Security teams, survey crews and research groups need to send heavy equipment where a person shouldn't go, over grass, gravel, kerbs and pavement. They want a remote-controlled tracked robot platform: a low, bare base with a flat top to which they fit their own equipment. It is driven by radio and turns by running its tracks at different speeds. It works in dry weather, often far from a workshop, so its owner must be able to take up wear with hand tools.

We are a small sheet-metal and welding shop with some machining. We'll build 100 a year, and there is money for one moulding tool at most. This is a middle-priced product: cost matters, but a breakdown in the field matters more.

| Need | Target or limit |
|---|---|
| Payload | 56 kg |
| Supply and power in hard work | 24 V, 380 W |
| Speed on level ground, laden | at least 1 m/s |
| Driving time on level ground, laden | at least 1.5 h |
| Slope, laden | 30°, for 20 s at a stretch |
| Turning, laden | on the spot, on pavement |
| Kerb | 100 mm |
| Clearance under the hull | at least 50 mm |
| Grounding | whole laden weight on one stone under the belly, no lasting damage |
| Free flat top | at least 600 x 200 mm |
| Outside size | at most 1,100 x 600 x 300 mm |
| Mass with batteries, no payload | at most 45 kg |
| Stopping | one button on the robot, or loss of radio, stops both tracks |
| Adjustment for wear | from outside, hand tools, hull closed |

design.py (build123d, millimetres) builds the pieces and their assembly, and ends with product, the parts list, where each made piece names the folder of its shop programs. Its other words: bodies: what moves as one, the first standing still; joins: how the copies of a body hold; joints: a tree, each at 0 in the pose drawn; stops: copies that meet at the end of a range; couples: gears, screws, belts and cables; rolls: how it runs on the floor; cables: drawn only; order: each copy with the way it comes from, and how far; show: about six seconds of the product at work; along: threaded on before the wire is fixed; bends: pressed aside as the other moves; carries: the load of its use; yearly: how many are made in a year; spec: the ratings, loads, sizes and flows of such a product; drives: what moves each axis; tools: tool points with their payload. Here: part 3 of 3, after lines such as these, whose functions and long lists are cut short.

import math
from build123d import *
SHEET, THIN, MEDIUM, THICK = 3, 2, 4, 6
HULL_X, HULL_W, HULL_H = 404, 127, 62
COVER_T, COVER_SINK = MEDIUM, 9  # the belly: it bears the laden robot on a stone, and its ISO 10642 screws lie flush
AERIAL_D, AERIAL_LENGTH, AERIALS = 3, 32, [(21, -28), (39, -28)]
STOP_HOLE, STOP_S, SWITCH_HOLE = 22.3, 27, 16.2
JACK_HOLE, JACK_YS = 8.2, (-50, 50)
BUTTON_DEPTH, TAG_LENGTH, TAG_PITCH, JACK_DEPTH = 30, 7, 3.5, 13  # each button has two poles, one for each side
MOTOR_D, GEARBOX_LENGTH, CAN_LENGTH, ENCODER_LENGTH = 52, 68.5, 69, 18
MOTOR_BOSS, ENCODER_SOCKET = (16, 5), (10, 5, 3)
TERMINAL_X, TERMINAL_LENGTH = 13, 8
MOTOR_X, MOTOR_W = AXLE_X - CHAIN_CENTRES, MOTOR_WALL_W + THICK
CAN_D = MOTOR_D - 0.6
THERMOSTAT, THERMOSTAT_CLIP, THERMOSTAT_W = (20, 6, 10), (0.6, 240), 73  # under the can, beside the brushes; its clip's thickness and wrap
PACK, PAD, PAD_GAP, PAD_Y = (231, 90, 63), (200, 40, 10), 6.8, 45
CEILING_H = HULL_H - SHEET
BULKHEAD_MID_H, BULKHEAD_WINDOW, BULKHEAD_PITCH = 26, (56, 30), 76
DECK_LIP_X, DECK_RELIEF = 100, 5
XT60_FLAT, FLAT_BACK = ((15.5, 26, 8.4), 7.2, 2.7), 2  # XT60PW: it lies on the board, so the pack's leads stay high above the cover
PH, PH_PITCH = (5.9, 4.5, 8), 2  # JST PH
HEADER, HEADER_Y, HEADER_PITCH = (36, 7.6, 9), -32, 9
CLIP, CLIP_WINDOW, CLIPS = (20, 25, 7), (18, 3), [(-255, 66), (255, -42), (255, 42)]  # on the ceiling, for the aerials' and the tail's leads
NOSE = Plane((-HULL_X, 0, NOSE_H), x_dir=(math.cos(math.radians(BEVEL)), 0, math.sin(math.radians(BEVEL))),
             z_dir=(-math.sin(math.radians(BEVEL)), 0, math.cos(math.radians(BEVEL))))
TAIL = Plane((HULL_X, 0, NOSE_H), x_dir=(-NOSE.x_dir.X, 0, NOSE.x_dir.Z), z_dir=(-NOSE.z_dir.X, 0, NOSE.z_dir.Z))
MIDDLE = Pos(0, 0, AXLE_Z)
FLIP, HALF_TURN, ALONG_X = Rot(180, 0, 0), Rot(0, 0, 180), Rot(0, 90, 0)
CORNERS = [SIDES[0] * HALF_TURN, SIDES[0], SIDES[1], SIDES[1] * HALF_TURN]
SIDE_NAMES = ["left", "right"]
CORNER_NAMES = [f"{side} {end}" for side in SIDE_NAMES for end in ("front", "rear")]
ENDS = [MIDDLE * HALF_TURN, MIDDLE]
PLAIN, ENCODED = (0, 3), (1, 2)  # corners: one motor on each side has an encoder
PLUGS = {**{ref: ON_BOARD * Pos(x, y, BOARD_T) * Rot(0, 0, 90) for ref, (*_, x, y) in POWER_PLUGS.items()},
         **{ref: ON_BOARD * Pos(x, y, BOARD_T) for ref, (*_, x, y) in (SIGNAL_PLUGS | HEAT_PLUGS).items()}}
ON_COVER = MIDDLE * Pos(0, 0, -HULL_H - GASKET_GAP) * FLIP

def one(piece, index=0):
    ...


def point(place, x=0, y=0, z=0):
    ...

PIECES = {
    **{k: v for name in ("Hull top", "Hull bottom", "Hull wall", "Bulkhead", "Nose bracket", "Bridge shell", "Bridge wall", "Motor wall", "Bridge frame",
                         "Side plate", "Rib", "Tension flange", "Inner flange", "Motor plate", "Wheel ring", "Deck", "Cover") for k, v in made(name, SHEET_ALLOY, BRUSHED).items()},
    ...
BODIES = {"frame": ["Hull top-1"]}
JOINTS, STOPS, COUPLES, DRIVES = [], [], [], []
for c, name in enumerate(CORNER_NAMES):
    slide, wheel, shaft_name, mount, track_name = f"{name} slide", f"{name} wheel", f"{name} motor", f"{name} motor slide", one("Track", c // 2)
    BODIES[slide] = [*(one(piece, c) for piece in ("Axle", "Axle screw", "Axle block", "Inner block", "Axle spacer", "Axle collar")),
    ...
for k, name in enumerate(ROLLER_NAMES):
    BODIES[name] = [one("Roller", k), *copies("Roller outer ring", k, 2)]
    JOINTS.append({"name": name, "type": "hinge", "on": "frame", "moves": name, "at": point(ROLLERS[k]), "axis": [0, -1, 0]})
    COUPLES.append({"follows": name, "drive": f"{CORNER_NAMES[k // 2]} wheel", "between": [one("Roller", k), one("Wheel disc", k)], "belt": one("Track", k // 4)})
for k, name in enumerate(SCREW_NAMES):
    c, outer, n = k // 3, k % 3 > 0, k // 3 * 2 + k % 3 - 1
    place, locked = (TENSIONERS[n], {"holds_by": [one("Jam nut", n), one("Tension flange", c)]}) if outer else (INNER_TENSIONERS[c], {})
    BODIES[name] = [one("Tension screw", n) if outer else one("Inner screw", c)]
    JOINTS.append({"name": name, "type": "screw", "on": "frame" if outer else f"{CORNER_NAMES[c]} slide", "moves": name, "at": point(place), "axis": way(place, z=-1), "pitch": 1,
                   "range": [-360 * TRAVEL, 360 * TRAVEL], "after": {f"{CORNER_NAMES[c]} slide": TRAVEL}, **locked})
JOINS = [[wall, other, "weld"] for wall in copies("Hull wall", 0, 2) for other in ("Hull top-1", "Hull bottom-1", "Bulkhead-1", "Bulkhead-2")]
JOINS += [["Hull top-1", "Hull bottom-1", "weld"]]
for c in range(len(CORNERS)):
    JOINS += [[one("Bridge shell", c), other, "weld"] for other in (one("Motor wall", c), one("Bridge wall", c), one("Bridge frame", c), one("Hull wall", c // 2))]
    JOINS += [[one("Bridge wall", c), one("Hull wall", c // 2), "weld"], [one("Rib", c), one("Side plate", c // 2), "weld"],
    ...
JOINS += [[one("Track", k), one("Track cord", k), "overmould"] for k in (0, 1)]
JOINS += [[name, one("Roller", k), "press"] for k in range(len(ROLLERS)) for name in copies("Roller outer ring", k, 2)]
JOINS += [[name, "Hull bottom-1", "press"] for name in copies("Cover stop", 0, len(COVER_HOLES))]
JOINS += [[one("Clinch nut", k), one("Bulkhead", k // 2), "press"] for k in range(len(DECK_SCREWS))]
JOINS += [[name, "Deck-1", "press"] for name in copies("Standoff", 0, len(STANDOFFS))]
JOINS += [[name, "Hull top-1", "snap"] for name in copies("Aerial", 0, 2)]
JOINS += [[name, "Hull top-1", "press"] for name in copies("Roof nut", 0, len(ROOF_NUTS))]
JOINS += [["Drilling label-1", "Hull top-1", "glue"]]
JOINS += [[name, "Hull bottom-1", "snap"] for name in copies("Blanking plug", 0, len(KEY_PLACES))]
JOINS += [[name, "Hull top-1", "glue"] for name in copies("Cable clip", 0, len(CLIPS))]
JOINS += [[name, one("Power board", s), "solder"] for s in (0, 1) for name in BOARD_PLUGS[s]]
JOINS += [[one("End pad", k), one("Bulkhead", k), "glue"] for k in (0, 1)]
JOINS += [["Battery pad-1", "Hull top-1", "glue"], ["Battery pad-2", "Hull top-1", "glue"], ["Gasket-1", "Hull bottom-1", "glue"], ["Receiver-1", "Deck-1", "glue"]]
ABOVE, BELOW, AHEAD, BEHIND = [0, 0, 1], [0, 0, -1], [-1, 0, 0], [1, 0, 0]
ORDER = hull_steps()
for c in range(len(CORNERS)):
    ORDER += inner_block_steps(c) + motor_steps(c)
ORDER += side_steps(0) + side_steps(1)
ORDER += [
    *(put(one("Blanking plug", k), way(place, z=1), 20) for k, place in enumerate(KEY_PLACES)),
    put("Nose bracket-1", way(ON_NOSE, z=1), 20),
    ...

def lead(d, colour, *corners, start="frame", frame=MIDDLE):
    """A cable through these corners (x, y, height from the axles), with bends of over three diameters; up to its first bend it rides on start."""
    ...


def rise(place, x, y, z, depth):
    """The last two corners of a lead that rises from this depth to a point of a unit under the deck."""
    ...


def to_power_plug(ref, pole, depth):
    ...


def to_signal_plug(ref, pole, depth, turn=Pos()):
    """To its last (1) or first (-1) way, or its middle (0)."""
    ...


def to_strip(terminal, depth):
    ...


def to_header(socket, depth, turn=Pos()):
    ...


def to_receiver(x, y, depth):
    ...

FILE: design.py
# Rails of one side; the two sides share only the signal ground of the controllers' link, so no current passes from pack to pack
#   Pack rail, 24 V: the side's pack with its own 40 A fuse, J1, a 30 A fuse; from there the drive relay, and the charge jack (J8, fused 2 A).
#   Drive rail, 24 V, 25 A at the controller's limit: the 30 A relay, J2, the controller, all in 12 AWG. It is precharged through
#     47 ohms before the relay closes. A diode across the contact returns braking current to the pack, and a suppressor clamps the rail.
#   Logic rail, 24 V 0.1 A: a 1 A fuse, one pole of the main switch (J6), and by J9 the controller's logic supply.
#   Coil rail, 24 V 0.1 A: from the logic rail through one contact of the stop button (J7) and both motors' thermostats (J10, J11), in series,
#     to both relays, the precharge, the 5 V regulator, and through a divider and J9 the controller's stop input.
#   5 V 10 mA: the drive relay's timer.
# The stop button, or a thermostat, opens the drive relay and drops the stop input, which the controller keeps until the main switch is cycled.
#   The stop input falls with the coil rail, so the bridge has stopped driving before either relay moves.
# The brake relay's rest contact shorts both motors. It opens only while the coil rail is live, the timer has closed the drive relay, and the
#   controller's brake output (J9) is high. That rises once the controller is enabled and its bridge holds the same short, at 0 V,
#   and falls 50 ms before the bridge lets go of it.
#   So the motors stay shorted at switch-on, after the stop button is reset, and after any trip or loss of radio.
# Loads of one side
#   Two motors: the controller's output comes back by J3 and goes straight to J4 and J5; nothing in that path can open.
#     The I2t limit allows the rated 2.85 A for ever, 6 A for 80 s, 8.5 A for 35 s and 12.5 A for 15 s, which warm a rotor by about 35 K,
#     and earns that time back over 10 minutes. When it is spent the controller stops and sets the brake relay; the thermostats watch the slow heat.
#   Encoder: the controller's encoder input and its own 5 V, by a four-core lead.
#   Receiver: a three-core servo lead for each of its two channels, with 5 V and ground, to the right controller; one coaxial lead to each aerial.
#   Link: a three-core CAN lead from the right controller to the left. If either stops, or the link fails, both stop.
# Motors, thermostats, packs, buttons and aerials come to the line with their leads and plugs on; a jack's crimped leads get their housing once it is fitted.
POWER_WIRE, MOTOR_WIRE, SIGNAL_WIRE, MULTICORE, COAX = 3.4, 3, 1.5, 2.5, 1.2
POWER_H, MOTOR_LEAD_H, CROSSING_H, HEAT_LEAD_H, MULTICORE_H, SIGNAL_H, CLIP_H = -56, -54, -50, -46, -41, -38, CEILING_H - CLIP[2] / 2
PACK_LEAD_Y, PACK_DROP_X, MOTOR_LEAD_Y, ENCODER_LEAD_Y, HEAT_LEAD_Y, DROP_X, RISE_X, LANE = 8, 148, 30, 18, 24, 222, 335, 2.2
BOARD_LANES = [(103, 6), (123, 15)]  # where the first of a side's six leads from the tail turns to run along the boards
MOTOR_BACK = MOTOR_W - GEARBOX_LENGTH - CAN_LENGTH
POLES = ((1, "red"), (-1, "black"))
CABLES = []
for s, frame in enumerate(ENDS):
    encoded, plain = (f"{CORNER_NAMES[corners[s]]} motor slide" for corners in (ENCODED, PLAIN))
    for pole, colour in POLES:
        (_, length, height), pitch, _ = XT60_FLAT
        y, mouth = PACK_LEAD_Y + pole * 3, (PLUGS["J1"] * Pos(-pole * pitch / 2, FLAT_BACK - length, height / 2)).position
        CABLES.append(lead(POWER_WIRE, colour, (PACK[0] / 2, y, BULKHEAD_MID_H), (PACK_DROP_X, y, BULKHEAD_MID_H), (PACK_DROP_X, mouth.Y, mouth.Z), mouth, frame=frame))
        for ref, terminal in ("J2", 0.5), ("J3", 2.5):
            CABLES.append(lead(POWER_WIRE, colour, *to_power_plug(ref, pole, POWER_H)[::-1], *to_strip(terminal - pole / 2, POWER_H), frame=frame))
        for end, ref, body in (1, "J4", plain), (-1, "J5", encoded):
            x, landing = end * (MOTOR_X - pole * TERMINAL_X), to_power_plug(ref, pole, MOTOR_LEAD_H)
            CABLES.append(lead(MOTOR_WIRE, colour, (x, MOTOR_BACK - TERMINAL_LENGTH, 0), (x, MOTOR_LEAD_Y, 0), (x, MOTOR_LEAD_Y, MOTOR_LEAD_H),
                               (x, landing[0][1], MOTOR_LEAD_H), *landing, start=body, frame=frame))
    for end, ref, body in (1, "J10", plain), (-1, "J11", encoded):
        x, under = end * MOTOR_X, -CAN_D / 2 - THERMOSTAT[1]
        CABLES.append(lead(MULTICORE, "yellow", (x, THERMOSTAT_W, under), (x, THERMOSTAT_W, HEAT_LEAD_H), (end * DECK_LIP_X, HEAT_LEAD_Y, HEAT_LEAD_H),
                           *rise(PLUGS[ref], 0, 0, PH[2], HEAT_LEAD_H), start=body, frame=frame))
    CABLES.append(lead(MULTICORE, "grey", *to_signal_plug("J9", 0, MULTICORE_H)[::-1], *to_header(1, MULTICORE_H), frame=frame))
    CABLES.append(lead(MULTICORE, "blue", (-MOTOR_X, MOTOR_BACK - ENCODER_LENGTH - ENCODER_SOCKET[2], 0), (-MOTOR_X, ENCODER_LEAD_Y, 0), (-MOTOR_X, ENCODER_LEAD_Y, MULTICORE_H),
                       *to_header(2, MULTICORE_H), start=encoded, frame=frame))
    side, turn = 2 * s - 1, MIDDLE.inverse() * frame
    for k, (pole, colour) in enumerate(POLES * 3):
        ref, tag, lane = ("J6", "J7", "J8")[k // 2], side * (1 - pole / 2) * TAG_PITCH, CLIPS[1 + s][1] + side * (k - 2.5) * LANE
        if ref == "J6":
            y, start = tag, [(HULL_X - BUTTON_DEPTH - TAG_LENGTH, tag, 0), (RISE_X, tag, 0)]
        elif ref == "J7":
            y, start = tag + side * 2 * TAG_PITCH, [(TAIL.location * Pos(STOP_S, -tag, -BUTTON_DEPTH - TAG_LENGTH - out)).position for out in (0, 8)]
            start.append((RISE_X, y, start[1].Z))
        else:
            y = JACK_YS[s] - side * pole * LANE
            start = [(HULL_X - JACK_DEPTH, y, 0), (RISE_X, y, 0)]
        landing, row = to_signal_plug(ref, pole, SIGNAL_H, turn), BOARD_LANES[s][1] + side * k * LANE
        past_boards = [(BOARD_LANES[s][0], row, SIGNAL_H), (landing[0][0] + 11, row, SIGNAL_H)]
        CABLES.append(lead(SIGNAL_WIRE, colour, *start, (RISE_X, y, CLIP_H), (RISE_X - 10, y, CLIP_H), (CLIPS[1][0] + 20, lane, CLIP_H),
                           (DROP_X, lane, CLIP_H), (DROP_X, lane, SIGNAL_H), (PACK_DROP_X, lane, SIGNAL_H), *past_boards, *landing))
for offset in -MULTICORE, MULTICORE:
    CABLES.append(lead(MULTICORE, "white", *to_receiver(4, offset - 17, MULTICORE_H)[::-1], *to_header(3 - offset / HEADER_PITCH, MULTICORE_H)))
CABLES.append(lead(MULTICORE, "white", *to_header(0, CROSSING_H)[::-1], (-70, 0, CROSSING_H), (70, 0, CROSSING_H), *to_header(0, CROSSING_H, HALF_TURN)))
for side, (s, y) in zip((1, -1), AERIALS):
    foot, below = ((NOSE.location * Pos(s, y, z)).position for z in (-2 * SHEET, -30))
    lane = CLIPS[0][1] + side * LANE
    CABLES.append(lead(COAX, "grey", *to_receiver(-8, -16 - side * LANE, SIGNAL_H)[::-1], (-DROP_X, lane, SIGNAL_H), (-DROP_X, lane, CLIP_H), (-290, lane, CLIP_H), below, foot))

product = {
    "name": "Heavy tracked robot platform",
    "yearly": 100,
    "pieces": PIECES,
    "bodies": BODIES,
    "joins": JOINS,
    "joints": JOINTS,
    "stops": STOPS,
    "couples": COUPLES,
    "bends": [[one("Track cord", k // 4), one("Wheel disc", k)] for k in range(2 * len(CORNERS))],
    "drives": DRIVES,
    "rolls": {"along": AHEAD, "wheels": [[f"{side} front wheel", one("Wheel disc", 4 * s)] for s, side in enumerate(SIDE_NAMES)]},
    "cables": CABLES,
    "tools": [{"on": "Hull top-1", "at": point(MIDDLE, z=HULL_H), "payload_kg": 56}],
    "carries": [{"on": ["Hull top-1"], "newtons": 550}],
    "order": ORDER,
    "show": [{"move": {"roll": 900}, "seconds": 3}, {"move": {"roll": 0}, "seconds": 3}],
    "spec": {"size": [965, 508, 241], "grams": 34500, "volts": 24, "watts": 380,
             "loads": [{"on": "Cover-1", "newtons": 935, "way": ABOVE, "at": point(ON_COVER, z=COVER_T)}]},  # laden, and grounded on a stone
}
